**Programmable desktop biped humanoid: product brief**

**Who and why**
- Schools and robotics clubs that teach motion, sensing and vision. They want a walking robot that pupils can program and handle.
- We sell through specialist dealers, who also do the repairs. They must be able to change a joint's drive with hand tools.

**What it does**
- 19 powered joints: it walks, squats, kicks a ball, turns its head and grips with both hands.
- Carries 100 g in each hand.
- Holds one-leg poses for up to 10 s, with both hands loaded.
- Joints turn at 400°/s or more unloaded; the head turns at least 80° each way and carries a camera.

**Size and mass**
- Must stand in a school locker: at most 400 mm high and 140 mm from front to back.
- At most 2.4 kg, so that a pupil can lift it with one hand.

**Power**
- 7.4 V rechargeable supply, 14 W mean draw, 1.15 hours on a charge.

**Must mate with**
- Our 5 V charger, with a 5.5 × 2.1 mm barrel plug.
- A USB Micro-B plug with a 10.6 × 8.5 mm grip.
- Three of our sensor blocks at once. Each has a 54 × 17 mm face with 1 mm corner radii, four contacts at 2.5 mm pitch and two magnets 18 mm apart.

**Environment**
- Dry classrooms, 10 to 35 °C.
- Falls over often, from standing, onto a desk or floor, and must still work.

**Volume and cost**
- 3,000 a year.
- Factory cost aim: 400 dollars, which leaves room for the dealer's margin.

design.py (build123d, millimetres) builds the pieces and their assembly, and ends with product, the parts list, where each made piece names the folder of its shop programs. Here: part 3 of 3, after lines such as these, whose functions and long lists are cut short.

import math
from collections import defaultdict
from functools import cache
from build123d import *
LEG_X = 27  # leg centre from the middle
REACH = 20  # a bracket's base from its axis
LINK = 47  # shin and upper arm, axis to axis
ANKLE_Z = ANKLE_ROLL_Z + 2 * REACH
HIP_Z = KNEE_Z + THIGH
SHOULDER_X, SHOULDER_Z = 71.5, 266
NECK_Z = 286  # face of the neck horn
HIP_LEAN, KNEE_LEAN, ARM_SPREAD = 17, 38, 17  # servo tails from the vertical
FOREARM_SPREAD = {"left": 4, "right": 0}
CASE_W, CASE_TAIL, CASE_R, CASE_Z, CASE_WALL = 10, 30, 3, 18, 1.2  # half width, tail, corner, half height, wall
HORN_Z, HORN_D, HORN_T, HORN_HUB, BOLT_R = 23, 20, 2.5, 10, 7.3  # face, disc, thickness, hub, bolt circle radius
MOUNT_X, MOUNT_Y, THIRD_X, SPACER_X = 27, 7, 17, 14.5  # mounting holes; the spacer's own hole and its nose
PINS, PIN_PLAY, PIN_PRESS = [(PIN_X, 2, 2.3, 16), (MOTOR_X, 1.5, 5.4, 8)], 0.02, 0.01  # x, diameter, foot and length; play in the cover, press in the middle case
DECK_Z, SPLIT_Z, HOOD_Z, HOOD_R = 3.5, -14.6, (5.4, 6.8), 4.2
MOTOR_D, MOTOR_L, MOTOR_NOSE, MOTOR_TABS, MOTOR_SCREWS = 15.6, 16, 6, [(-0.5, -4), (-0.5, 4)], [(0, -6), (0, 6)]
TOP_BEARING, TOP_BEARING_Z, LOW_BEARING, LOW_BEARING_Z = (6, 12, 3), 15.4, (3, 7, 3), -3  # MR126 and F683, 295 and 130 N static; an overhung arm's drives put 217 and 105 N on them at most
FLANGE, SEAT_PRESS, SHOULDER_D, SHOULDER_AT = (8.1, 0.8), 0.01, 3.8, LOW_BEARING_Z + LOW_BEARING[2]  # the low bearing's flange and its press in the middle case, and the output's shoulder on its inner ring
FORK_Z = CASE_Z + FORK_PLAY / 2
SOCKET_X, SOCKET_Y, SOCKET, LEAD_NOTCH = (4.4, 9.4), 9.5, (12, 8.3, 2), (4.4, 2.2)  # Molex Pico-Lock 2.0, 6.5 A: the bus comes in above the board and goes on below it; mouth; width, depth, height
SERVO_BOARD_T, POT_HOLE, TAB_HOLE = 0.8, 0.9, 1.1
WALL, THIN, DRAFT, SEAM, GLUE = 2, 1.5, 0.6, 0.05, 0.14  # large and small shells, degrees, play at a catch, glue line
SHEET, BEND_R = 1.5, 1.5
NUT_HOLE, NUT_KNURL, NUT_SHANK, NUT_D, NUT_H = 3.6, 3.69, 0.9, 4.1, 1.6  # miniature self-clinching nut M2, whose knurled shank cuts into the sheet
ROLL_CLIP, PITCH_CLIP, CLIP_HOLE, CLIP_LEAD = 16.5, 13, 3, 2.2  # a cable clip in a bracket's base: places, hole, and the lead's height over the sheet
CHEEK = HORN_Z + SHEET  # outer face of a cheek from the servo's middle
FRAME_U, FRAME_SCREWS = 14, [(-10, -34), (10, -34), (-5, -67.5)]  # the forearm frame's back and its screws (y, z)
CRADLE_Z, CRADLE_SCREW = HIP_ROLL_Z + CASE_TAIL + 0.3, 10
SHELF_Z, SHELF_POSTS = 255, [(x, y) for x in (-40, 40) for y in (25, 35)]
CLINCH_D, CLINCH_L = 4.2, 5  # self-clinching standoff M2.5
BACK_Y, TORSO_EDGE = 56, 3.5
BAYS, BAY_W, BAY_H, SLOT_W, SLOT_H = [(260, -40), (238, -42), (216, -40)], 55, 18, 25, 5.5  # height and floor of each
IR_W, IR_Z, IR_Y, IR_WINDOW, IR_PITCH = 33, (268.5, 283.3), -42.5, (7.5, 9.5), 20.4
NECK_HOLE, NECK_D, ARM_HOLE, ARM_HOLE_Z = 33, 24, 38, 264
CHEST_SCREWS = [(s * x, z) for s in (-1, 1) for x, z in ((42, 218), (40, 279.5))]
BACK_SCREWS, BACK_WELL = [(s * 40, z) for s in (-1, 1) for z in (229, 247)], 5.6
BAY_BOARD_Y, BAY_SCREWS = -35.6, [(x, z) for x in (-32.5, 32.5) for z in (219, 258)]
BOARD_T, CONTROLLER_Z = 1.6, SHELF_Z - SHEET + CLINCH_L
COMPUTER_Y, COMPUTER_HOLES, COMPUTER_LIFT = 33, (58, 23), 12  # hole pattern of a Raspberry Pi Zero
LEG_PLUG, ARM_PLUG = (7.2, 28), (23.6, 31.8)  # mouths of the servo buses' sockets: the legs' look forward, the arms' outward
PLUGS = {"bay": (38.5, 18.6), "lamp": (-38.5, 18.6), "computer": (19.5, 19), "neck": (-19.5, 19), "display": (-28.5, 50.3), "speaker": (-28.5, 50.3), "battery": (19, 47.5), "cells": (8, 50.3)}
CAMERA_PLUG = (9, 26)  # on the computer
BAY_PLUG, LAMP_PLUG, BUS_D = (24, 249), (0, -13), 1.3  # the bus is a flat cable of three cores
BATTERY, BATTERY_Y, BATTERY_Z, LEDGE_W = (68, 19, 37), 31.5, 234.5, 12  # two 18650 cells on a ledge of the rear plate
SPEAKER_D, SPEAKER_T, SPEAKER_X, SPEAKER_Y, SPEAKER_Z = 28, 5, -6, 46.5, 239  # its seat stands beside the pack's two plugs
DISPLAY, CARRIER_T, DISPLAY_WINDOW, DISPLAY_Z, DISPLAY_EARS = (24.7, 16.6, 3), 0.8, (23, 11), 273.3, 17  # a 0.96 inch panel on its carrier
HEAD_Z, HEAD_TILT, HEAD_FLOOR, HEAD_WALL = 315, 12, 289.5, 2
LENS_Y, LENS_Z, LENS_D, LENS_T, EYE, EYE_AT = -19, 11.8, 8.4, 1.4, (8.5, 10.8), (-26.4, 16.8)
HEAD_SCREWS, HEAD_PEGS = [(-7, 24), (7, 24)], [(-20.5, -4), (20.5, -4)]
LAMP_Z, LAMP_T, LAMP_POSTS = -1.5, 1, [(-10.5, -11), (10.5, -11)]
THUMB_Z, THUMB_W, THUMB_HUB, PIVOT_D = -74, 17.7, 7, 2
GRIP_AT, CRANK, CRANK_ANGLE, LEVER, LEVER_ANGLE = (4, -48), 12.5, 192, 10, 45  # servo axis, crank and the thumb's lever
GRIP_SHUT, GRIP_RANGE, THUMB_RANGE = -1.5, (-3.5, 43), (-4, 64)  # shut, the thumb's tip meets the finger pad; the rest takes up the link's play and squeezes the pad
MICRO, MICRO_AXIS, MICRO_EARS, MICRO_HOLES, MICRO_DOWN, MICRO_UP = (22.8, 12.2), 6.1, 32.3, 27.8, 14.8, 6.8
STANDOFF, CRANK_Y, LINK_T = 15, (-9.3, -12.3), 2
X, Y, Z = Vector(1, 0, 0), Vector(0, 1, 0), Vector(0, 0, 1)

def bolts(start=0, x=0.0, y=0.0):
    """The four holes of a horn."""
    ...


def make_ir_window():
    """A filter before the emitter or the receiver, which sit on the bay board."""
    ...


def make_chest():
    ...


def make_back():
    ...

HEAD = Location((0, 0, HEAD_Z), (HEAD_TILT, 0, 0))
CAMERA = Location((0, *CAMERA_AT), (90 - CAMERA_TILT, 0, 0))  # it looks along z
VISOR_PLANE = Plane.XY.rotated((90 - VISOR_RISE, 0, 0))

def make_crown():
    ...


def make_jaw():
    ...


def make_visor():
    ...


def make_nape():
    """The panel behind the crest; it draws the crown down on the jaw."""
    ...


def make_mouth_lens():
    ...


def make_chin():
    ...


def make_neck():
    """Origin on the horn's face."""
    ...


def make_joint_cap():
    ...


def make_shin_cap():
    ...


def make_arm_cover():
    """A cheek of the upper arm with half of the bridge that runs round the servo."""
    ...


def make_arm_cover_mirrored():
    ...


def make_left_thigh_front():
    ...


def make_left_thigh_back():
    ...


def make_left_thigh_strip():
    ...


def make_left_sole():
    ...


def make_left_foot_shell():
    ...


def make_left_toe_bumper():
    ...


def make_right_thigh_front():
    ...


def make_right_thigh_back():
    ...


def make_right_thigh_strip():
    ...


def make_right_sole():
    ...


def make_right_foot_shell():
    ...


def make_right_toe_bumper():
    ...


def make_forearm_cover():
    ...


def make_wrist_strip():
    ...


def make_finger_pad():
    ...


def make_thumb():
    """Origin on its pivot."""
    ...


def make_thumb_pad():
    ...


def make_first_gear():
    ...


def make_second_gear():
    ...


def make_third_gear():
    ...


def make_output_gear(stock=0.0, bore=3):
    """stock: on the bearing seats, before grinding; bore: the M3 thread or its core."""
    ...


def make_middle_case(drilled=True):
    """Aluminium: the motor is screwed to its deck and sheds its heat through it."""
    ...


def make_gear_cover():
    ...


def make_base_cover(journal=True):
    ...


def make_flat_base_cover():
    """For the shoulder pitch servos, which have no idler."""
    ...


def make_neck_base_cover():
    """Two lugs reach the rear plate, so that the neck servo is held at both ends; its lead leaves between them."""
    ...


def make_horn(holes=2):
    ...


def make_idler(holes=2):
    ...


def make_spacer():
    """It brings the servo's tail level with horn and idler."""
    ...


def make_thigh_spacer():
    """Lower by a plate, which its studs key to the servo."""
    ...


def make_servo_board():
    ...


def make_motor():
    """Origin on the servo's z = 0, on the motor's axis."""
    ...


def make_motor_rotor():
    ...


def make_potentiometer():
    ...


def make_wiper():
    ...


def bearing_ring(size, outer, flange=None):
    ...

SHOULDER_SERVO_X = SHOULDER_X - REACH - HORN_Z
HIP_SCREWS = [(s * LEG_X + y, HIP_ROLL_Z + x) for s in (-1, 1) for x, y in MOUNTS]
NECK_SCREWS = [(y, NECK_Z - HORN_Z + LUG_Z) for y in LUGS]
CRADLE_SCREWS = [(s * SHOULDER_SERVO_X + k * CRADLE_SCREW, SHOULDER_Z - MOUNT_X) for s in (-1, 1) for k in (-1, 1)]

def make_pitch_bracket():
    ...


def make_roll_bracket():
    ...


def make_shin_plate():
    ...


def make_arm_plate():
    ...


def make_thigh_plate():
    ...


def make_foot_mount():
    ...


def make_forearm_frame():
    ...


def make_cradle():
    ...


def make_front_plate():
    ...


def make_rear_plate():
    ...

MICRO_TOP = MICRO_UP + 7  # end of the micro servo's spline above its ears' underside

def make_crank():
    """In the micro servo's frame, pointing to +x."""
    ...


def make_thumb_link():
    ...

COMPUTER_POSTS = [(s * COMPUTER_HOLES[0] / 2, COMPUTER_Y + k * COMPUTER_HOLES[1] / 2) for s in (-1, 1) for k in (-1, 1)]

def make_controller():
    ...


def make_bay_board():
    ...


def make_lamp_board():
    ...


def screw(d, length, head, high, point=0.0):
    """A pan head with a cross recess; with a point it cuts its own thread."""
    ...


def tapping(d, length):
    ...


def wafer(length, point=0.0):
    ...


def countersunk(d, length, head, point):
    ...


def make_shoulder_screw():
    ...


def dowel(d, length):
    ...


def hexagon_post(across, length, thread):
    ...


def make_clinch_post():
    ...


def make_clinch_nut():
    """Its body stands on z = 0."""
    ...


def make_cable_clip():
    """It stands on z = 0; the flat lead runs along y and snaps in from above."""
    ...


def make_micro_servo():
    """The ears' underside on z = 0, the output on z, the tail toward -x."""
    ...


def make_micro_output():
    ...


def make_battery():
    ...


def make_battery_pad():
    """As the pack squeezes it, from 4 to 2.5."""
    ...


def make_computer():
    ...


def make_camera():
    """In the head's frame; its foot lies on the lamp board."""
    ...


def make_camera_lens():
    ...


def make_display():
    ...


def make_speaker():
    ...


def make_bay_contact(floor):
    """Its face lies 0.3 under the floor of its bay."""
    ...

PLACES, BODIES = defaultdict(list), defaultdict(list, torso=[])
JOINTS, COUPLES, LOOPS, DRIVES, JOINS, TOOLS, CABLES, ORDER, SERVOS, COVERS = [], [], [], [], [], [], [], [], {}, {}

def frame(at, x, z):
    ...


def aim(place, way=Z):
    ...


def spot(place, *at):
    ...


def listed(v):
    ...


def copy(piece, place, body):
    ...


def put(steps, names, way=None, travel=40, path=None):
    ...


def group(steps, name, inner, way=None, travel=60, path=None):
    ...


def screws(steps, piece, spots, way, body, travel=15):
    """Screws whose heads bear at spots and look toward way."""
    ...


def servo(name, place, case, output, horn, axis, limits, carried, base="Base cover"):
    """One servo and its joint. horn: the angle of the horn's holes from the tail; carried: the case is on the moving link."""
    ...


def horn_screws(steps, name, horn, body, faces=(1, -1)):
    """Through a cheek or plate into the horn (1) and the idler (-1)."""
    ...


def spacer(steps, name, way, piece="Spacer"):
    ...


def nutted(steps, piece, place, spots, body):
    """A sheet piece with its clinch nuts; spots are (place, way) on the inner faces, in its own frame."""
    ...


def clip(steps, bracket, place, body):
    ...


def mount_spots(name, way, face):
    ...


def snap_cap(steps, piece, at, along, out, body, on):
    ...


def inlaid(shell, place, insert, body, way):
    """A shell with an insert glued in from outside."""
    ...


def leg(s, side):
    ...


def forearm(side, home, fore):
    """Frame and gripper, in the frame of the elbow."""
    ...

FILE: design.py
def arm(s, side):
    out, back, steps = X * s, Y * s, []  # the right arm is the left one, turned about z
    shoulder, upper, fore = (f"{side} {link}" for link in ("shoulder", "upper arm", "forearm"))
    pitch, roll, elbow = (f"{side} {joint}" for joint in ("shoulder pitch", "shoulder roll", "elbow"))
    top, down = Vector(s * SHOULDER_X, 0, SHOULDER_Z), out * math.sin(math.radians(ARM_SPREAD)) - Z * math.cos(math.radians(ARM_SPREAD))
    spread = FOREARM_SPREAD[side]
    home = frame(top + down * LINK, out, Z) * Rot(0, -spread, 0)
    pitch_unit = servo(pitch, frame((s * SHOULDER_SERVO_X, 0, SHOULDER_Z), -Z, out), "torso", shoulder, 45, X, (-135, 45), False, "Flat base cover")
    roll_unit = servo(roll, frame(top, down, back), upper, shoulder, ARM_SPREAD, -back, (-ARM_SPREAD, 170 - ARM_SPREAD), True)
    elbow_unit = servo(elbow, frame(home.position, aim(home, -Z), back), fore, upper, spread - ARM_SPREAD, -back, (-95 - spread, 90 - spread), True)

    limb = forearm(side, home, fore)
    crest = aim(home, X)
    group(limb, elbow + " servo", elbow_unit, -crest, 30)
    for way in (back, -back):
        screws(limb, "Cover screw", mount_spots(elbow, way, FORK_Z + SHEET), way, fore)
    shell = inlaid("Forearm cover", home, "Wrist strip", fore, crest)
    JOINS.append([put(shell, copy("Finger pad", home, fore), -crest, 15), shell[0]["put"][0], "glue"])
    group(limb, f"{side} forearm cover", shell, crest, 50)
    screws(limb, "Post screw", [spot(home, FRAME_U - SHEET, y, z) for y, z in FRAME_SCREWS], -crest, fore, 35)
    group(limb, roll + " servo", roll_unit, -down, 30)
    for way, cover in ((-back, "Arm cover"), (back, "Arm cover mirrored")):
        spacer(limb, roll, way)
        plate = put(limb, copy("Arm plate", frame(home.position + way * HORN_Z, -down, way), upper), way, 15)
        screws(limb, "Long screw", mount_spots(roll, way, CHEEK), way, upper)
        horn_screws(limb, elbow, spread - ARM_SPREAD, upper, [round(way.dot(back))])
        snap_cap(limb, cover, home.position, -down, way, upper, plate)

    group(steps, pitch + " servo", pitch_unit)
    lips = [((k * CRADLE_SCREW, way.Y * (SHEET - CASE_Z), SHOULDER_Z - MOUNT_X - CRADLE_Z), way) for k in (-1, 1) for way in (Y, -Y)]
    nutted(cradle := [], "Cradle", frame((s * SHOULDER_SERVO_X, 0, CRADLE_Z), out, Z), lips, "torso")
    group(steps, f"{side} cradle", cradle, -Z, 20)
    screws(steps, "Cover screw", mount_spots(pitch, -out, FORK_Z + SHEET), -out, "torso")
    screws(steps, "Sunk screw", mount_spots(pitch, out, FORK_Z + SHEET), out, "torso")
    bracket = put(steps, copy("Pitch bracket", frame(top - out * REACH, back, out), shoulder), out, 20)
    screws(steps, "Machine screw", [spot(SERVOS[pitch][0], *p, CHEEK) for p in bolts(45)], out, shoulder)
    clip(steps, bracket, frame(top - out * (REACH - SHEET) + back * PITCH_CLIP, Z, out), shoulder)
    group(steps, f"{side} limb", limb, out, 50)
    horn_screws(steps, roll, ARM_SPREAD, shoulder)
    for way in (Y, -Y):
        snap_cap(steps, "Joint cap", top, -out, way, shoulder, bracket)
    return steps


def head():
    steps, up = [], aim(HEAD)
    group(steps, "neck servo", servo("neck", frame((0, 0, NECK_Z - HORN_Z), -Y, Z), "torso", "head", 45, Z, (-90, 90), False, "Neck base cover"))
    put(steps, copy("Neck", Pos(0, 0, NECK_Z), "head"), Z, 10)
    group(steps, "jaw", inlaid("Jaw", HEAD, "Chin", "head", -up), Z, 20)
    screws(steps, "Neck screw", [(*p, HEAD_FLOOR + HEAD_WALL) for p in bolts(45)], Z, "head", 45)
    put(steps, copy("Lamp board", HEAD * Pos(0, 0, LAMP_Z), "head"), up, 15)
    put(steps, [copy("Camera", HEAD, "head"), copy("Camera lens", HEAD * CAMERA * Pos(0, 0, -LENS_T), "head")], up, 15)
    screws(steps, "Post screw", [spot(HEAD, *p, LAMP_Z + LAMP_T + 1.5) for p in LAMP_POSTS], up, "head", 25)
    crown = inlaid("Crown", HEAD, "Mouth lens", "head", aim(HEAD, -Y))
    for panel, way in (("Visor", aim(HEAD, VISOR_PLANE.z_dir)), ("Nape", up)):
        JOINS.append([put(crown, copy(panel, HEAD, "head"), way, 35), crown[0]["put"][0], "glue"])
    group(steps, "crown", crown, up, 35)
    screws(steps, "Post screw", [spot(HEAD, *p, HEAD_WALL) for p in HEAD_SCREWS], up, "head", 35)
    return steps


def chest():
    steps, face = [], frame((0, BAY_BOARD_Y, 0), X, -Y)
    shell = put(steps, copy("Chest", Location(), "torso"))
    for s in (-1, 1):
        JOINS.append([put(steps, copy("IR window", Pos(s * IR_PITCH / 2, 0, 0), "torso"), -Y, 15), shell, "glue"])
    inner = []
    board = put(inner, copy("Bay board", face * Pos(0, 0, -BOARD_T), "torso"))
    parts = [copy("Bay contact" if floor == BAYS[0][1] else "Tall bay contact", face * Pos(0, z, 0), "torso") for z, floor in BAYS]
    put(inner, parts, -Y, 10)
    JOINS.extend([part, board, "solder"] for part in parts)
    group(steps, "bay board", inner, Y, 45)
    screws(steps, "Cover screw", [(x, BAY_BOARD_Y + BOARD_T, z) for x, z in BAY_SCREWS], Y, "torso", 45)
    return steps


def rear_frame():
    steps = []
    plate = put(steps, copy("Rear plate", frame((0, CASE_Z, 0), -X, Y), "torso"))
    posts = [copy("Clinch post", Pos(*p, SHELF_Z - SHEET), "torso") for p in SHELF_POSTS]
    put(steps, posts, -Z, 10)
    rearward = [copy("Clinch post", frame((x, CASE_Z, z), X, Y), "torso") for x, z in BACK_SCREWS]
    put(steps, rearward, -Y, 10)
    JOINS.extend([post, plate, "press"] for post in posts + rearward)
    return steps, plate


def electronics(steps, plate):
    stack, top = [], CONTROLLER_Z + BOARD_T
    pad = put(steps, copy("Battery pad", Pos(0, (BATTERY_Y - BATTERY[1] / 2 + CASE_Z + SHEET) / 2, BATTERY_Z - 1), "torso"), Y, 40)
    JOINS.append([pad, plate, "glue"])
    put(steps, copy("Battery", Pos(0, BATTERY_Y, BATTERY_Z), "torso"), Y, 40)  # not glued: ledge, shelf and the back's ribs hold it, so that a dealer need not lever it off
    put(stack, copy("Controller", Pos(0, 0, CONTROLLER_Z), "torso"))
    put(stack, [copy("Computer post", Pos(*p, top), "torso") for p in COMPUTER_POSTS], Z, 15)
    screws(stack, "Board screw", [(*p, CONTROLLER_Z) for p in COMPUTER_POSTS], -Z, "torso")
    group(steps, "controller", stack, path=[Z * 3, Y * 50])
    screws(steps, "Board screw", [(*p, top) for p in SHELF_POSTS], Z, "torso", 25)
    # The limbs' and the neck's leads are plugged in now, while the controller lies open from above
    put(steps, copy("Computer", Pos(0, COMPUTER_Y, top + COMPUTER_LIFT), "torso"), path=[Z * 3, Y * 50])
    screws(steps, "Board screw", [(*p, top + COMPUTER_LIFT + 1.4) for p in COMPUTER_POSTS], Z, "torso")


def back_shell():
    steps = []
    shell = put(steps, copy("Back", Location(), "torso"))
    JOINS.append([put(steps, copy("Speaker", frame((SPEAKER_X, SPEAKER_Y, SPEAKER_Z), X, -Y), "torso"), -Y, 55), shell, "glue"])
    put(steps, copy("Display", frame((0, BACK_Y - WALL, DISPLAY_Z), X, -Y), "torso"), -Y, 60)
    screws(steps, "Display screw", [(s * DISPLAY_EARS, BACK_Y - WALL - DISPLAY[2] - CARRIER_T, DISPLAY_Z) for s in (-1, 1)], -Y, "torso", 60)
    return steps


def plate_screws(way, piece, spots):
    screws(ORDER, piece, [Vector(x, 0, z) + way * (CASE_Z + SHEET) for x, z in spots], way, "torso")


def lead(d, cores, *runs, finish="black rubber"):
    """A cable, d thick, through corners, each rounded to three diameters. A run is a body and the corners that move with it."""
    corners = [(body, Vector(p)) for body, *points in runs for p in points]
    ways = [(b - a).normalized() for (_, a), (_, b) in zip(corners, corners[1:])]
    through = [(*corners[0], ways[0])]
    for (body, at), before, after in zip(corners[1:], ways, ways[1:]):
        run = 3 * d * math.tan(math.radians(before.get_angle(after) / 2))
        through += [(body, at - before * run, before), (body, at + after * run, after)]
    CABLES.append({"d": d, "cores": cores, "finish": finish, "through": [[body, listed(at), listed(way)] for body, at, way in (*through, (*corners[-1], ways[-1]))]})


def plug(name, onward, out=6):
    """From a servo's socket straight out: the upper one for the lead that arrives, the lower one for the lead that goes onward."""
    place, body = SERVOS[name]
    level = SPLIT_Z - SERVO_BOARD_T - SOCKET[2] / 2 if onward else SPLIT_Z + SOCKET[2] / 2
    return body, *[spot(place, SOCKET_X[onward], SOCKET_Y - 1 + y, level) for y in ((0, out) if onward else (out, 0))]


def wire_up():
    """All leads. Each loop is long enough for the whole range of the joint that it crosses."""
    top = CONTROLLER_Z + BOARD_T
    mouth, gap = top + SOCKET[2] / 2, CASE_W + 3  # height of the bus sockets; the gap behind the shoulder servos
    hip_clip, ankle_clip, shoulder_clip = HIP_Z + REACH - CLIP_LEAD, ANKLE_Z - REACH + CLIP_LEAD, SHOULDER_X - REACH + SHEET + CLIP_LEAD
    for s, side in ((1, "left"), (-1, "right")):
        at = lambda *points: [(s * x, y, z) for x, y, z in points]
        round_z = lambda *points: [(s * x, s * y, z) for x, y, z in points]
        hip_roll, hip, knee, ankle, ankle_roll, pitch, roll, elbow = (f"{side} {joint}" for joint in ("hip roll", "hip pitch", "knee", "ankle pitch", "ankle roll", "shoulder pitch", "shoulder roll", "elbow"))
        above = plug(hip_roll, False, 9)
        lead(BUS_D, 3, ("torso", *at((*LEG_PLUG, mouth), (9.3, gap - 1, mouth), (9.3, gap - 1, 229), (4, above[1].Y, 218))), above)
        lead(BUS_D, 3, plug(hip_roll, True, 7), ("torso", *at((7, -3, 199), (14.4, 21.3, 199))),
             (f"{side} hip", *at((14.4, ROLL_CLIP, hip_clip), (LEG_X + 9, ROLL_CLIP, hip_clip), (LEG_X + 9, 34, 168))), plug(hip, False, 14))
        lead(BUS_D, 3, plug(hip, True, 7), plug(knee, False, 7))
        lead(BUS_D, 3, plug(knee, True, 9), (f"{side} shin", (s * LEG_X + 6, 18, 96)), plug(ankle, False, 8))
        below = plug(ankle_roll, False, 5.5)
        lead(BUS_D, 3, plug(ankle, True, 9), (f"{side} ankle", *at((LEG_X + 10, 33, 51), (LEG_X + 10, ROLL_CLIP, ankle_clip), (12.5, ROLL_CLIP, ankle_clip), (12.5, 22.5, 36.5))),
             (f"{side} foot", *at((12.5, 22.5, 28.6), (12.5, below[1].Y, 28.6))), below)

        x, y = ARM_PLUG
        over = [(ARM_PLUG[0], gap + 2, mouth + 3)] if s > 0 else at((22, gap, mouth + 3), (19, gap, 278.5), (19, -gap - 1, 278.5))
        lead(BUS_D, 3, ("torso", *at((x, y, mouth), (x + 11, y, mouth), (x + 11, gap, mouth + 3)), *over), plug(pitch, False, 4 if s > 0 else 5.5))
        lead(BUS_D, 3, plug(pitch, True, 4.5), ("torso", *round_z((26, gap, 256.6), (26, gap, 246.5), (34.5, gap, 246.5), (34.5, gap, 258), (40, gap, 266), (48.3, gap, 266), (48.3, 11, 256))),
             (f"{side} shoulder", *round_z((48.3, 3, 250.8), (59.5, 3, 250.8), (59.5, 20.5, 250.8), (59, 20.5, 259), (shoulder_clip, 20.5, SHOULDER_Z), (shoulder_clip, 3, SHOULDER_Z),
                                           (shoulder_clip, -2, 273.5), (shoulder_clip, -19.5, 273.5), (shoulder_clip, -19.5, 262))), plug(roll, False, 6))
        lead(BUS_D, 3, plug(roll, True, 5.5), (f"{side} upper arm", *round_z((65, -11, 243), (68.5, 17, 236), (71, 15, 224))), plug(elbow, False, 5.5))
        place, fore = SERVOS[elbow]
        lead(BUS_D, 3, plug(elbow, True, 5), (fore, *[spot(place, *p) for p in ((31, 12.5, 8), (45, 8, 14), (45, MICRO[1] / 2 - GRIP_AT[0], 14))]))

    socket = lambda name, z: (*PLUGS[name], z)
    notch = NECK_Z - HORN_Z + SPLIT_Z - 1.5
    lead(BUS_D, 3, ("torso", socket("neck", top + 6), socket("neck", 270.3), (0, gap + 0.5, 270.3), (0, gap + 0.5, notch), (0, 6, notch)))
    slot = lambda x: [(x, NECK_D / 2 + 2, z) for z in (HEAD_FLOOR + 12, HEAD_FLOOR - 10)]  # below it each head lead lies in a loop, which pays out 25 as the neck turns
    x, y = CAMERA_PLUG
    lead(1.6, 4, ("head", spot(HEAD, 2.5, -8.4, 4), slot(2.5)[0]), ("torso", slot(2.5)[1], (21, 20, 279.5), (21, 44, 279.5), (x, 44, 279.5), (x, y + 7, 274.8), (x, y, 274.8)))
    lead(1, 5, ("head", spot(HEAD, LAMP_PLUG[0], LAMP_PLUG[1] + 2, LAMP_Z - 1.5), spot(HEAD, 0, 2, LAMP_Z - 1.5), slot(-2.5)[0]),
         ("torso", slot(-2.5)[1], (-5, 44, 279.5), (-20, 44, 279.5), (-20, 30, 279.5), socket("lamp", 279.5), socket("lamp", top + 4)))
    x, z = BAY_PLUG
    lead(1, 4, ("torso", (x, BAY_BOARD_Y + BOARD_T + 4, z), (x, -25, z), (x, -25, 279), (37, -5, 279), socket("bay", 279), socket("bay", top + 4)))
    lead(1, 4, ("torso", (COMPUTER_HOLES[0] / 2 + 3.5, COMPUTER_Y, 274.7), (37, COMPUTER_Y, 274.7), (37, COMPUTER_Y, 268), (21, 28, 268), socket("computer", 268), socket("computer", top + 4)))
    x, y = PLUGS["display"]  # this lead and the speaker's are over 80 long, so that the back can stand 70 off
    lead(1, 4, ("torso", (-9, BACK_Y - WALL - DISPLAY[2] - CARRIER_T, 268.5), (-9, 44, 268.5), (15, 42, 268.5), (15, 34, 268.5), (-22.5, 34, 268.5), (-22.5, y, 268.5), (x, y, 268.5), (x, y, top + 4)))
    x, y = PLUGS["speaker"]
    lead(1, 2, ("torso", (SPEAKER_X, SPEAKER_Y - 3.5, SPEAKER_Z + 9), (SPEAKER_X, SPEAKER_Y - 3.5, 251.3), (-14, 42.5, 251.3), (-18, 42.5, 245), (-18, 42.5, 221), (-25, 43.5, 221), (-25, 43.5, 250.5), (x, y, 250.5), (x, y, CONTROLLER_Z - 4)))
    face = BATTERY_Y + BATTERY[1] / 2
    for s, finish in ((1, "red rubber"), (-1, "black rubber")):
        x, y = PLUGS["battery"]
        lead(1.8, 1, ("torso", (x + 2.5 * s, face, 229), (x + 2.5 * s, y, 229), (x + 2.5 * s, y, CONTROLLER_Z - 8)), finish=finish)
    x, y = PLUGS["cells"]
    lead(1, 3, ("torso", (25, face, 232), (25, 44.5, 232), (25, 42.6, 252), (x + 3, 42.6, 252), (x, y, 252), (x, y, CONTROLLER_Z - 3)))


def lay_out():
    put(ORDER, copy("Front plate", frame((0, -CASE_Z, 0), X, -Y), "torso"))
    group(ORDER, "head", head(), Z, 50)
    screws(ORDER, "Cover screw", mount_spots("neck", -Z, CASE_Z + SHEET), -Z, "torso")
    for s, side in ((1, "left"), (-1, "right")):
        group(ORDER, side + " arm", arm(s, side), X * s, 60)
    plate_screws(-Y, "Machine screw", CRADLE_SCREWS)
    for s, side in ((1, "left"), (-1, "right")):
        group(ORDER, side + " leg", leg(s, side), -Z, 60)
    plate_screws(-Y, "Cover screw", HIP_SCREWS)
    group(ORDER, "chest", chest(), -Y, 60)
    screws(ORDER, "Post screw", [(x, -CASE_Z, z) for x, z in CHEST_SCREWS], Y, "torso", 50)
    inner, plate = rear_frame()
    group(ORDER, "rear frame", inner, Y, 50)
    plate_screws(Y, "Machine screw", CRADLE_SCREWS)
    plate_screws(Y, "Cover screw", HIP_SCREWS + NECK_SCREWS)
    electronics(ORDER, plate)
    group(ORDER, "back", back_shell(), Y, 70)  # display and speaker are plugged in while it stands off; their leads have the length
    screws(ORDER, "Board screw", [(x, CASE_Z + CLINCH_L + THIN, z) for x, z in BACK_SCREWS], Y, "torso", 50)
    wire_up()
    for side, other in (("left", "right"), ("right", "left")):  # what must be out of the way before a joint runs its whole range
        first = {"hip roll": {f"{side} shoulder roll": 110, f"{other} hip roll": 15}, "ankle roll": {f"{side} hip roll": 15}, "elbow": {f"{side} shoulder roll": 75}, "shoulder roll": {f"{side} elbow": 20}}
        for joint in JOINTS:
            if after := first.get(joint["name"].removeprefix(side + " ")):
                joint["after"] = after


if __name__ == "__main__":
    lay_out()
    copies = lambda name, piece: [place * piece for place in PLACES[name]]
    assembly = Compound(children=[
        *copies("Chest", make_chest()),  # Chest
        *copies("Back", make_back()),  # Back
        *copies("Crown", make_crown()),  # Crown
        *copies("Jaw", make_jaw()),  # Jaw
        *copies("Visor", make_visor()),  # Visor
        *copies("Nape", make_nape()),  # Nape
        *copies("Mouth lens", make_mouth_lens()),  # Mouth lens
        *copies("Chin", make_chin()),  # Chin
        *copies("Neck", make_neck()),  # Neck
        *copies("IR window", make_ir_window()),  # IR window
        *copies("Joint cap", make_joint_cap()),  # Joint cap
        *copies("Shin cap", make_shin_cap()),  # Shin cap
        *copies("Arm cover", make_arm_cover()),  # Arm cover
        *copies("Arm cover mirrored", make_arm_cover_mirrored()),  # Arm cover mirrored
        *copies("Left thigh front", make_left_thigh_front()),  # Left thigh front
        *copies("Right thigh front", make_right_thigh_front()),  # Right thigh front
        *copies("Left thigh back", make_left_thigh_back()),  # Left thigh back
        *copies("Right thigh back", make_right_thigh_back()),  # Right thigh back
        *copies("Left thigh strip", make_left_thigh_strip()),  # Left thigh strip
        *copies("Right thigh strip", make_right_thigh_strip()),  # Right thigh strip
        *copies("Left sole", make_left_sole()),  # Left sole
        *copies("Right sole", make_right_sole()),  # Right sole
        *copies("Left foot shell", make_left_foot_shell()),  # Left foot shell
        *copies("Right foot shell", make_right_foot_shell()),  # Right foot shell
        *copies("Left toe bumper", make_left_toe_bumper()),  # Left toe bumper
        *copies("Right toe bumper", make_right_toe_bumper()),  # Right toe bumper
        *copies("Forearm cover", make_forearm_cover()),  # Forearm cover
        *copies("Wrist strip", make_wrist_strip()),  # Wrist strip
        *copies("Finger pad", make_finger_pad()),  # Finger pad
        *copies("Thumb", make_thumb()),  # Thumb
        *copies("Thumb pad", make_thumb_pad()),  # Thumb pad
        *copies("Crank", make_crank()),  # Crank
        *copies("Thumb link", make_thumb_link()),  # Thumb link
        *copies("Pitch bracket", make_pitch_bracket()),  # Pitch bracket
        *copies("Roll bracket", make_roll_bracket()),  # Roll bracket
        *copies("Shin plate", make_shin_plate()),  # Shin plate
        *copies("Arm plate", make_arm_plate()),  # Arm plate
        *copies("Thigh plate", make_thigh_plate()),  # Thigh plate
        *copies("Foot mount", make_foot_mount()),  # Foot mount
        *copies("Forearm frame", make_forearm_frame()),  # Forearm frame
        *copies("Cradle", make_cradle()),  # Cradle
        *copies("Front plate", make_front_plate()),  # Front plate
        *copies("Rear plate", make_rear_plate()),  # Rear plate
        *copies("Gear cover", make_gear_cover()),  # Gear cover
        *copies("Middle case", make_middle_case()),  # Middle case
        *copies("Base cover", make_base_cover()),  # Base cover
        *copies("Flat base cover", make_flat_base_cover()),  # Flat base cover
        *copies("Neck base cover", make_neck_base_cover()),  # Neck base cover
        *copies("Spacer", make_spacer()),  # Spacer
        *copies("Thigh spacer", make_thigh_spacer()),  # Thigh spacer
        *copies("Idler", make_idler()),  # Idler
        *copies("Horn", make_horn()),  # Horn
        *copies("First gear", make_first_gear()),  # First gear
        *copies("Second gear", make_second_gear()),  # Second gear
        *copies("Third gear", make_third_gear()),  # Third gear
        *copies("Output gear", make_output_gear()),  # Output gear
        *copies("Servo board", make_servo_board()),  # Servo board
        *copies("Controller", make_controller()),  # Controller
        *copies("Bay board", make_bay_board()),  # Bay board
        *copies("Lamp board", make_lamp_board()),  # Lamp board
        *copies("Motor", make_motor()),  # Motor
        *copies("Motor rotor", make_motor_rotor()),  # Motor rotor
        *copies("Potentiometer", make_potentiometer()),  # Potentiometer
        *copies("Wiper", make_wiper()),  # Wiper
        *copies("Top bearing outer", bearing_ring(TOP_BEARING, True)),  # Top bearing outer
        *copies("Top bearing inner", bearing_ring(TOP_BEARING, False)),  # Top bearing inner
        *copies("Low bearing outer", bearing_ring(LOW_BEARING, True, FLANGE)),  # Low bearing outer
        *copies("Low bearing inner", bearing_ring(LOW_BEARING, False)),  # Low bearing inner
        *copies("Long gear pin", dowel(*PINS[0][1::2])),  # Long gear pin
        *copies("Short gear pin", dowel(*PINS[1][1::2])),  # Short gear pin
        *copies("Pivot pin", dowel(PIVOT_D, 40)),  # Pivot pin
        *copies("Case screw", tapping(1.6, 30)),  # Case screw
        *copies("Motor screw", screw(1.6, 3, 3.2, 1.3)),  # Motor screw
        *copies("Pot screw", tapping(1.6, 4)),  # Pot screw
        *copies("Idler screw", screw(2, 4, 5.8, 1.4, 0.4)),  # Idler screw
        *copies("Sole screw", screw(2, 5, 5.8, 1.4)),  # Sole screw
        *copies("Horn screw", countersunk(3, 6, 6.72, 0.3)),  # Horn screw
        *copies("Machine screw", wafer(4)),  # Machine screw
        *copies("Ear screw", screw(2, 6, 4, 1.6)),  # Ear screw
        *copies("Neck screw", screw(2, 8, 4, 1.6)),  # Neck screw
        *copies("Board screw", screw(2.5, 5, 5, 2.1)),  # Board screw
        *copies("Display screw", tapping(1.6, 4)),  # Display screw
        *copies("Cover screw", wafer(6, 0.6)),  # Cover screw
        *copies("Post screw", tapping(2, 8)),  # Post screw
        *copies("Long screw", wafer(12, 0.6)),  # Long screw
        *copies("Sunk screw", countersunk(2, 7, 4, 2.4)),  # Sunk screw
        *copies("Shoulder screw", make_shoulder_screw()),  # Shoulder screw
        *copies("Servo post", hexagon_post(4, STANDOFF, 2)),  # Servo post
        *copies("Computer post", hexagon_post(5, COMPUTER_LIFT, 2.5)),  # Computer post
        *copies("Clinch post", make_clinch_post()),  # Clinch post
        *copies("Clinch nut", make_clinch_nut()),  # Clinch nut
        *copies("Cable clip", make_cable_clip()),  # Cable clip
        *copies("Micro servo", make_micro_servo()),  # Micro servo
        *copies("Micro servo output", make_micro_output()),  # Micro servo output
        *copies("Battery", make_battery()),  # Battery

        *copies("Battery pad", make_battery_pad()),  # Battery pad
        *copies("Computer", make_computer()),  # Computer
        *copies("Camera", make_camera()),  # Camera
        *copies("Camera lens", make_camera_lens()),  # Camera lens
        *copies("Display", make_display()),  # Display
        *copies("Speaker", make_speaker()),  # Speaker
        *copies("Bay contact", make_bay_contact(BAYS[0][1])),  # Bay contact
        *copies("Tall bay contact", make_bay_contact(BAYS[1][1])),  # Tall bay contact
    ])

    WHITE, DARK, BLUE = "#f2f2f2 plastic", "#333333 plastic", "#0d5a8c plastic"
    ALUMINIUM, SILVER = "aluminium 5052-H32", "anodised aluminium"
    made = lambda folder, material, finish: {"folder": folder, "material": material, "finish": finish}
    thread = lambda male, d, pitch, start, end: {"male": male, "d": d, "pitch": pitch, "from": [0, 0, start], "to": [0, 0, end]}
    both = lambda moves: {f"{side} {joint}": angle for side in ("left", "right") for joint, angle in moves.items()}

    product = {
        "name": "Desktop biped humanoid with 19 joints",
        "yearly": 3000,
        "pieces": {
            "Chest": made("chest", "PC-ABS", WHITE),
            "Back": made("back", "PC-ABS", WHITE),
            "Crown": made("crown", "PC-ABS", WHITE),
            "Jaw": made("jaw", "PC-ABS", WHITE),
            "Visor": made("visor", "PC", DARK),
            "Nape": made("nape", "PC-ABS", DARK),
            "Mouth lens": made("mouth_lens", "PC", BLUE),
            "Chin": made("chin", "PC-ABS", DARK),
            "Neck": made("neck", "PC-ABS", "#6a6a6a plastic"),
            "IR window": made("ir_window", "PC", "#6a6a6a plastic"),
            "Joint cap": made("joint_cap", "PC-ABS", WHITE),
            "Shin cap": made("shin_cap", "PC-ABS", WHITE),
            "Arm cover": made("arm_cover", "PC-ABS", WHITE),
            "Arm cover mirrored": made("arm_cover_mirrored", "PC-ABS", WHITE),
            "Left thigh front": made("left_thigh_front", "PC-ABS", WHITE),
            "Right thigh front": made("right_thigh_front", "PC-ABS", WHITE),
            "Left thigh back": made("left_thigh_back", "PC-ABS", WHITE),
            "Right thigh back": made("right_thigh_back", "PC-ABS", WHITE),
            "Left thigh strip": made("left_thigh_strip", "PC", BLUE),
            "Right thigh strip": made("right_thigh_strip", "PC", BLUE),
            "Left sole": made("left_sole", "PC-ABS", WHITE),
            "Right sole": made("right_sole", "PC-ABS", WHITE),
            "Left foot shell": made("left_foot_shell", "PC-ABS", WHITE),
            "Right foot shell": made("right_foot_shell", "PC-ABS", WHITE),
            "Left toe bumper": made("left_toe_bumper", "rubber EPDM", "dark grey rubber"),
            "Right toe bumper": made("right_toe_bumper", "rubber EPDM", "dark grey rubber"),
            "Forearm cover": made("forearm_cover", "PC-ABS", WHITE),
            "Wrist strip": made("wrist_strip", "PC", BLUE),
            "Finger pad": made("finger_pad", "rubber EPDM", "dark grey rubber"),
            "Thumb": made("thumb", "PC-ABS", WHITE),
            "Thumb pad": made("thumb_pad", "rubber EPDM", "dark grey rubber"),
            "Crank": made("crank", "acetal (POM)", WHITE),
            "Thumb link": made("thumb_link", "acetal (POM)", WHITE),
            "Pitch bracket": made("pitch_bracket", ALUMINIUM, SILVER),
            "Roll bracket": made("roll_bracket", ALUMINIUM, SILVER),
            "Shin plate": made("shin_plate", ALUMINIUM, SILVER),
            "Arm plate": made("arm_plate", ALUMINIUM, SILVER),
            "Thigh plate": made("thigh_plate", ALUMINIUM, SILVER),
            "Foot mount": made("foot_mount", ALUMINIUM, "black anodised aluminium"),
            "Forearm frame": made("forearm_frame", ALUMINIUM, SILVER),
            "Cradle": made("cradle", ALUMINIUM, "black anodised aluminium"),
            "Front plate": made("front_plate", ALUMINIUM, "black anodised aluminium"),
            "Rear plate": made("rear_plate", ALUMINIUM, "black anodised aluminium"),
            "Gear cover": made("gear_cover", "PA6-GF30", DARK),
            "Middle case": made("middle_case", "aluminium A380", "#333333 paint"),
            "Base cover": made("base_cover", "PA6-GF30", DARK),
            "Flat base cover": made("flat_base_cover", "PA6-GF30", DARK),
            "Neck base cover": made("neck_base_cover", "PA6-GF30", DARK),
            "Spacer": made("spacer", "PA6-GF30", DARK),
            "Thigh spacer": made("thigh_spacer", "PA6-GF30", DARK),
            "Idler": made("idler", "zinc", "black paint"),
            "Horn": made("horn", "zinc", "black paint"),
            "First gear": made("first_gear", "alloy steel 42CrMo4", "steel"),
            "Second gear": made("second_gear", "alloy steel 42CrMo4", "steel"),
            "Third gear": made("third_gear", "alloy steel 42CrMo4", "steel"),
            "Output gear": made("output_gear", "alloy steel 42CrMo4", "steel"),
            "Servo board": made("servo_board", "FR4", "black plastic"),
            "Controller": made("controller", "FR4", "black plastic"),
            "Bay board": made("bay_board", "FR4", "green plastic"),
            "Lamp board": made("lamp_board", "FR4", "green plastic"),
            "Motor": {"bought": "brushed DC motor 15.6 x 16, 7.4 V, 20000 rpm, 6.2 mN m and 1.8 A at stall, with 13-tooth pinion", "material": "steel", "finish": "steel", "grams": 16.3,
                      "threads": [{**thread(False, 1.6, 0.35, 0, 0), "from": [*at, DECK_Z - CASE_WALL], "to": [*at, DECK_Z - CASE_WALL - 2.5]} for at in MOTOR_SCREWS]},
            "Motor rotor": {"bought": "brushed DC motor 15.6 x 16, 7.4 V, 20000 rpm, 6.2 mN m and 1.8 A at stall, with 13-tooth pinion", "material": "brass", "finish": "brass", "grams": 0.2},
            "Potentiometer": {"bought": "rotary potentiometer 5 kohm, 11 mm, 300 degrees, with a fixing ear, press fit on a 3 mm D shaft", "material": "PBT", "finish": "green plastic", "grams": 1.4},
            "Wiper": {"bought": "rotary potentiometer 5 kohm, 11 mm, 300 degrees, with a fixing ear, press fit on a 3 mm D shaft", "material": "acetal", "finish": DARK, "grams": 0.1},
            "Top bearing outer": {"bought": "ball bearing MR126 6x12x3", "material": "steel", "finish": "steel", "grams": 0.9},
            "Top bearing inner": {"bought": "ball bearing MR126 6x12x3", "material": "steel", "finish": "steel", "grams": 0.4},
            "Low bearing outer": {"bought": "flanged ball bearing F683ZZ 3x7x3", "material": "steel", "finish": "steel", "grams": 0.4},
            "Low bearing inner": {"bought": "flanged ball bearing F683ZZ 3x7x3", "material": "steel", "finish": "steel", "grams": 0.13},
            "Long gear pin": {"bought": "hardened and ground dowel pin ISO 8734 2 x 16", "material": "bearing steel 100Cr6", "finish": "steel"},
            "Short gear pin": {"bought": "phosphor bronze dowel pin 1.5 x 8", "material": "phosphor bronze", "finish": "brass"},
            "Pivot pin": {"bought": "ISO2338 2x40"},
            "Case screw": {"bought": "TAPPING 1.6x30", "finish": "blackened steel"},
            "Idler screw": {"bought": "washer-head thread-forming screw 2 x 4", "material": "steel", "finish": "blackened steel", "threads": [thread(True, 2, -0.9, 0, -4)]},
            "Motor screw": {"bought": "ISO7045 M1.6x3"},
            "Pot screw": {"bought": "TAPPING 1.6x4"},
            "Sole screw": {"bought": "washer-head screw M2 x 5 with locking patch", "material": "steel", "finish": "zinc steel", "threads": [thread(True, 2, 0.4, 0, -5)]},
            "Horn screw": {"bought": "ISO10642 M3x6", "finish": "blackened steel"},
            "Machine screw": {"bought": "wafer-head screw M2 x 4 with locking patch", "material": "steel", "finish": "zinc steel", "threads": [thread(True, 2, 0.4, 0, -4)]},
            "Ear screw": {"bought": "ISO7045 M2x6"},
            "Neck screw": {"bought": "ISO7045 M2x8"},
            "Board screw": {"bought": "ISO7045 M2.5x5"},
            "Display screw": {"bought": "TAPPING 1.6x4"},
            "Cover screw": {"bought": "wafer-head thread-forming screw 2 x 6", "material": "steel", "finish": "zinc steel", "threads": [thread(True, 2, -0.9, 0, -6)]},
            "Post screw": {"bought": "TAPPING 2x8"},
            "Long screw": {"bought": "wafer-head thread-forming screw 2 x 12", "material": "steel", "finish": "zinc steel", "threads": [thread(True, 2, -0.9, 0, -12)]},
            "Sunk screw": {"bought": "countersunk thread-forming screw 2 x 7", "material": "steel", "finish": "zinc steel", "threads": [thread(True, 2, -0.9, -1, -7)]},
            "Shoulder screw": {"bought": "thread-forming shoulder screw 2 x 4, shoulder 3 x 2.2", "material": "steel", "finish": "steel", "grams": 0.3, "threads": [thread(True, 2, -0.9, 0, -4)]},
            "Servo post": {"bought": "hexagon standoff M2 x 15, female-female, brass", "material": "brass", "finish": "brass", "grams": 1.3, "threads": [thread(False, 2, 0.4, 0, STANDOFF)]},
            "Computer post": {"bought": "hexagon standoff M2.5 x 12, female-female, brass", "material": "brass", "finish": "brass", "grams": 1.7, "threads": [thread(False, 2.5, 0.45, 0, COMPUTER_LIFT)]},
            "Clinch post": {"bought": "STANDOFF M2.5x5"},
            "Clinch nut": {"bought": "miniature self-clinching nut M2 with knurled shank, for a 3.6 hole", "material": "stainless steel 303", "finish": "steel", "threads": [thread(False, 2, 0.4, -NUT_SHANK, NUT_H)]},
            "Cable clip": {"bought": "push-in nylon clip for flat cable, for a 3 mm hole", "material": "PA6", "finish": "black plastic", "grams": 0.1},
            "Micro servo": {"bought": "micro bus servo 13 g, metal gears, 7.4 V, 0.2 N m", "material": "PA6", "finish": DARK, "grams": 12.7},
            "Micro servo output": {"bought": "micro bus servo 13 g, metal gears, 7.4 V, 0.2 N m", "material": "brass", "finish": "brass", "grams": 0.7, "threads": [thread(False, 2, 0.4, MICRO_TOP, MICRO_TOP - 4)]},
            "Battery": {"bought": "lithium-ion pack 2S 18650, 7.4 V 2600 mAh, 15 A, with protection board, XT30 plug and a lead for centre tap and thermistor", "material": "cells in shrink sleeve", "finish": "black plastic", "grams": 102},
            "Battery pad": {"bought": "single-sided adhesive foam pad 24 x 20 x 4", "material": "foam", "finish": "black foam", "grams": 0.2},
            "Computer": {"bought": "Linux computer module 65 x 30, 5 V 1.5 W, with memory card", "material": "FR4", "finish": "green plastic", "grams": 11},
            "Camera": {"bought": "USB camera module 2 MP, 5 V, with 60 degree lens and angled foot", "material": "ABS", "finish": "black plastic", "grams": 4},
            "Camera lens": {"bought": "USB camera module 2 MP, 5 V, with 60 degree lens and angled foot", "material": "glass", "finish": "#707070 plastic", "grams": 0.2},
            "Display": {"bought": "OLED display 0.96 inch, 3.3 V, on a carrier with two ears", "material": "glass", "finish": "black plastic", "grams": 4},
            "Speaker": {"bought": "small loudspeaker 28 x 5, 8 ohm, 1.5 W", "material": "steel", "finish": "black plastic", "grams": 7},
            "Bay contact": {"bought": "magnetic 4-pin contact set with two magnets, 4.1 high, 5 V 1 A", "material": "PA6", "finish": DARK, "grams": 2},
            "Tall bay contact": {"bought": "magnetic 4-pin contact set with two magnets, 6.1 high, 5 V 1 A", "material": "PA6", "finish": DARK, "grams": 2.5},
        },
        "bodies": dict(BODIES),
        "joins": JOINS,  # screws in metal also have a locking patch or threadlocker, which is not listed
        "joints": JOINTS,
        "couples": COUPLES,
        "loops": LOOPS,
        "drives": DRIVES,
        "tools": TOOLS,
        "balances": True,
        # Rails: pack 7.4 V (8.4 V full), 15 A fuse, then a power transistor that the rear switch turns off: this stops every drive.
        #   Charging: a 5 V 3 A adapter feeds a boost charger, which gives 1.5 A to 8.4 V, balances the cells, reads the pack's thermistor, and shuts out a wrong adapter up to 20 V.
        #   Servo bus 7.4 V: five branches, each behind a slow fuse. Legs 5 A (3.5 A in a hard move; 8 A if all five stall, until they cut out) and arms 4 A, on 20 AWG and 6.5 A locking plugs; the neck 2 A on a 2 A plug.
        #   5 V 2 A, step-down from the bus: computer and camera, amplifier, infrared sensor; the rear port through a current limiter, each bay through a resistor and a resettable fuse: a short draws 1.1 A at most.
        #   3.3 V 0.5 A, linear from 5 V: controller, inertial sensor, magnetometer, radio, display, head lamp.
        # Each servo: motor on the 4 A bridge of its own board, potentiometer on that board's analogue input, both soldered in. The board reads a shunt and a thermistor under the motor, and cuts out after 2 s of stall or at 70 C.
        #   The bus is chained: a lead of three cores (plus, data, minus) from each servo's lower socket to the next one's upper socket, clipped at hip, ankle and shoulder. The micro servos end the arms' chains. There are no brakes and no fan.
        # Camera: a round USB lead to the computer. Head lamp and magnetometer: lamp lead. Infrared sensor and three bays: bay lead. Display, speaker, computer, the pack's tap and thermistor: a lead each.
        "cables": CABLES,
        "order": ORDER,
        "show": [
            {"move": {"neck": 50, **both({"shoulder roll": 75, "elbow": 15, "gripper": 43})}, "seconds": 1},
            {"move": {"neck": -50, **both({"shoulder pitch": -85, "shoulder roll": 5, "elbow": -35, "hip pitch": -35, "knee": 75, "ankle pitch": -40})}, "seconds": 1.3},
            {"move": {"neck": 0, **both({"gripper": GRIP_SHUT})}, "seconds": 0.5},
            {"move": {**both({"shoulder pitch": 0, "shoulder roll": 45, "elbow": 0, "hip pitch": 0, "knee": 0, "ankle pitch": 0}), "left hip roll": 18, "left ankle roll": -18, "right hip roll": -6, "right ankle roll": 6}, "seconds": 1},
            {"move": {"left hip pitch": 25, "left knee": 70, "left hip roll": 8, "left ankle roll": 0, "left shoulder pitch": -50, "right shoulder pitch": 35}, "seconds": 0.7},
            {"move": {"left hip pitch": -55, "left knee": 5, "left ankle pitch": 15, "left shoulder pitch": 35, "right shoulder pitch": -70}, "seconds": 0.5},
            {"move": both({"shoulder pitch": 0, "shoulder roll": 0, "hip roll": 0, "hip pitch": 0, "knee": 0, "ankle pitch": 0, "ankle roll": 0}), "seconds": 1},
        ],
        "spec": {"size": [None, 118, 346], "grams": 2080, "volts": 7.4, "watts": 14, "run_hours": 1.15},
    }
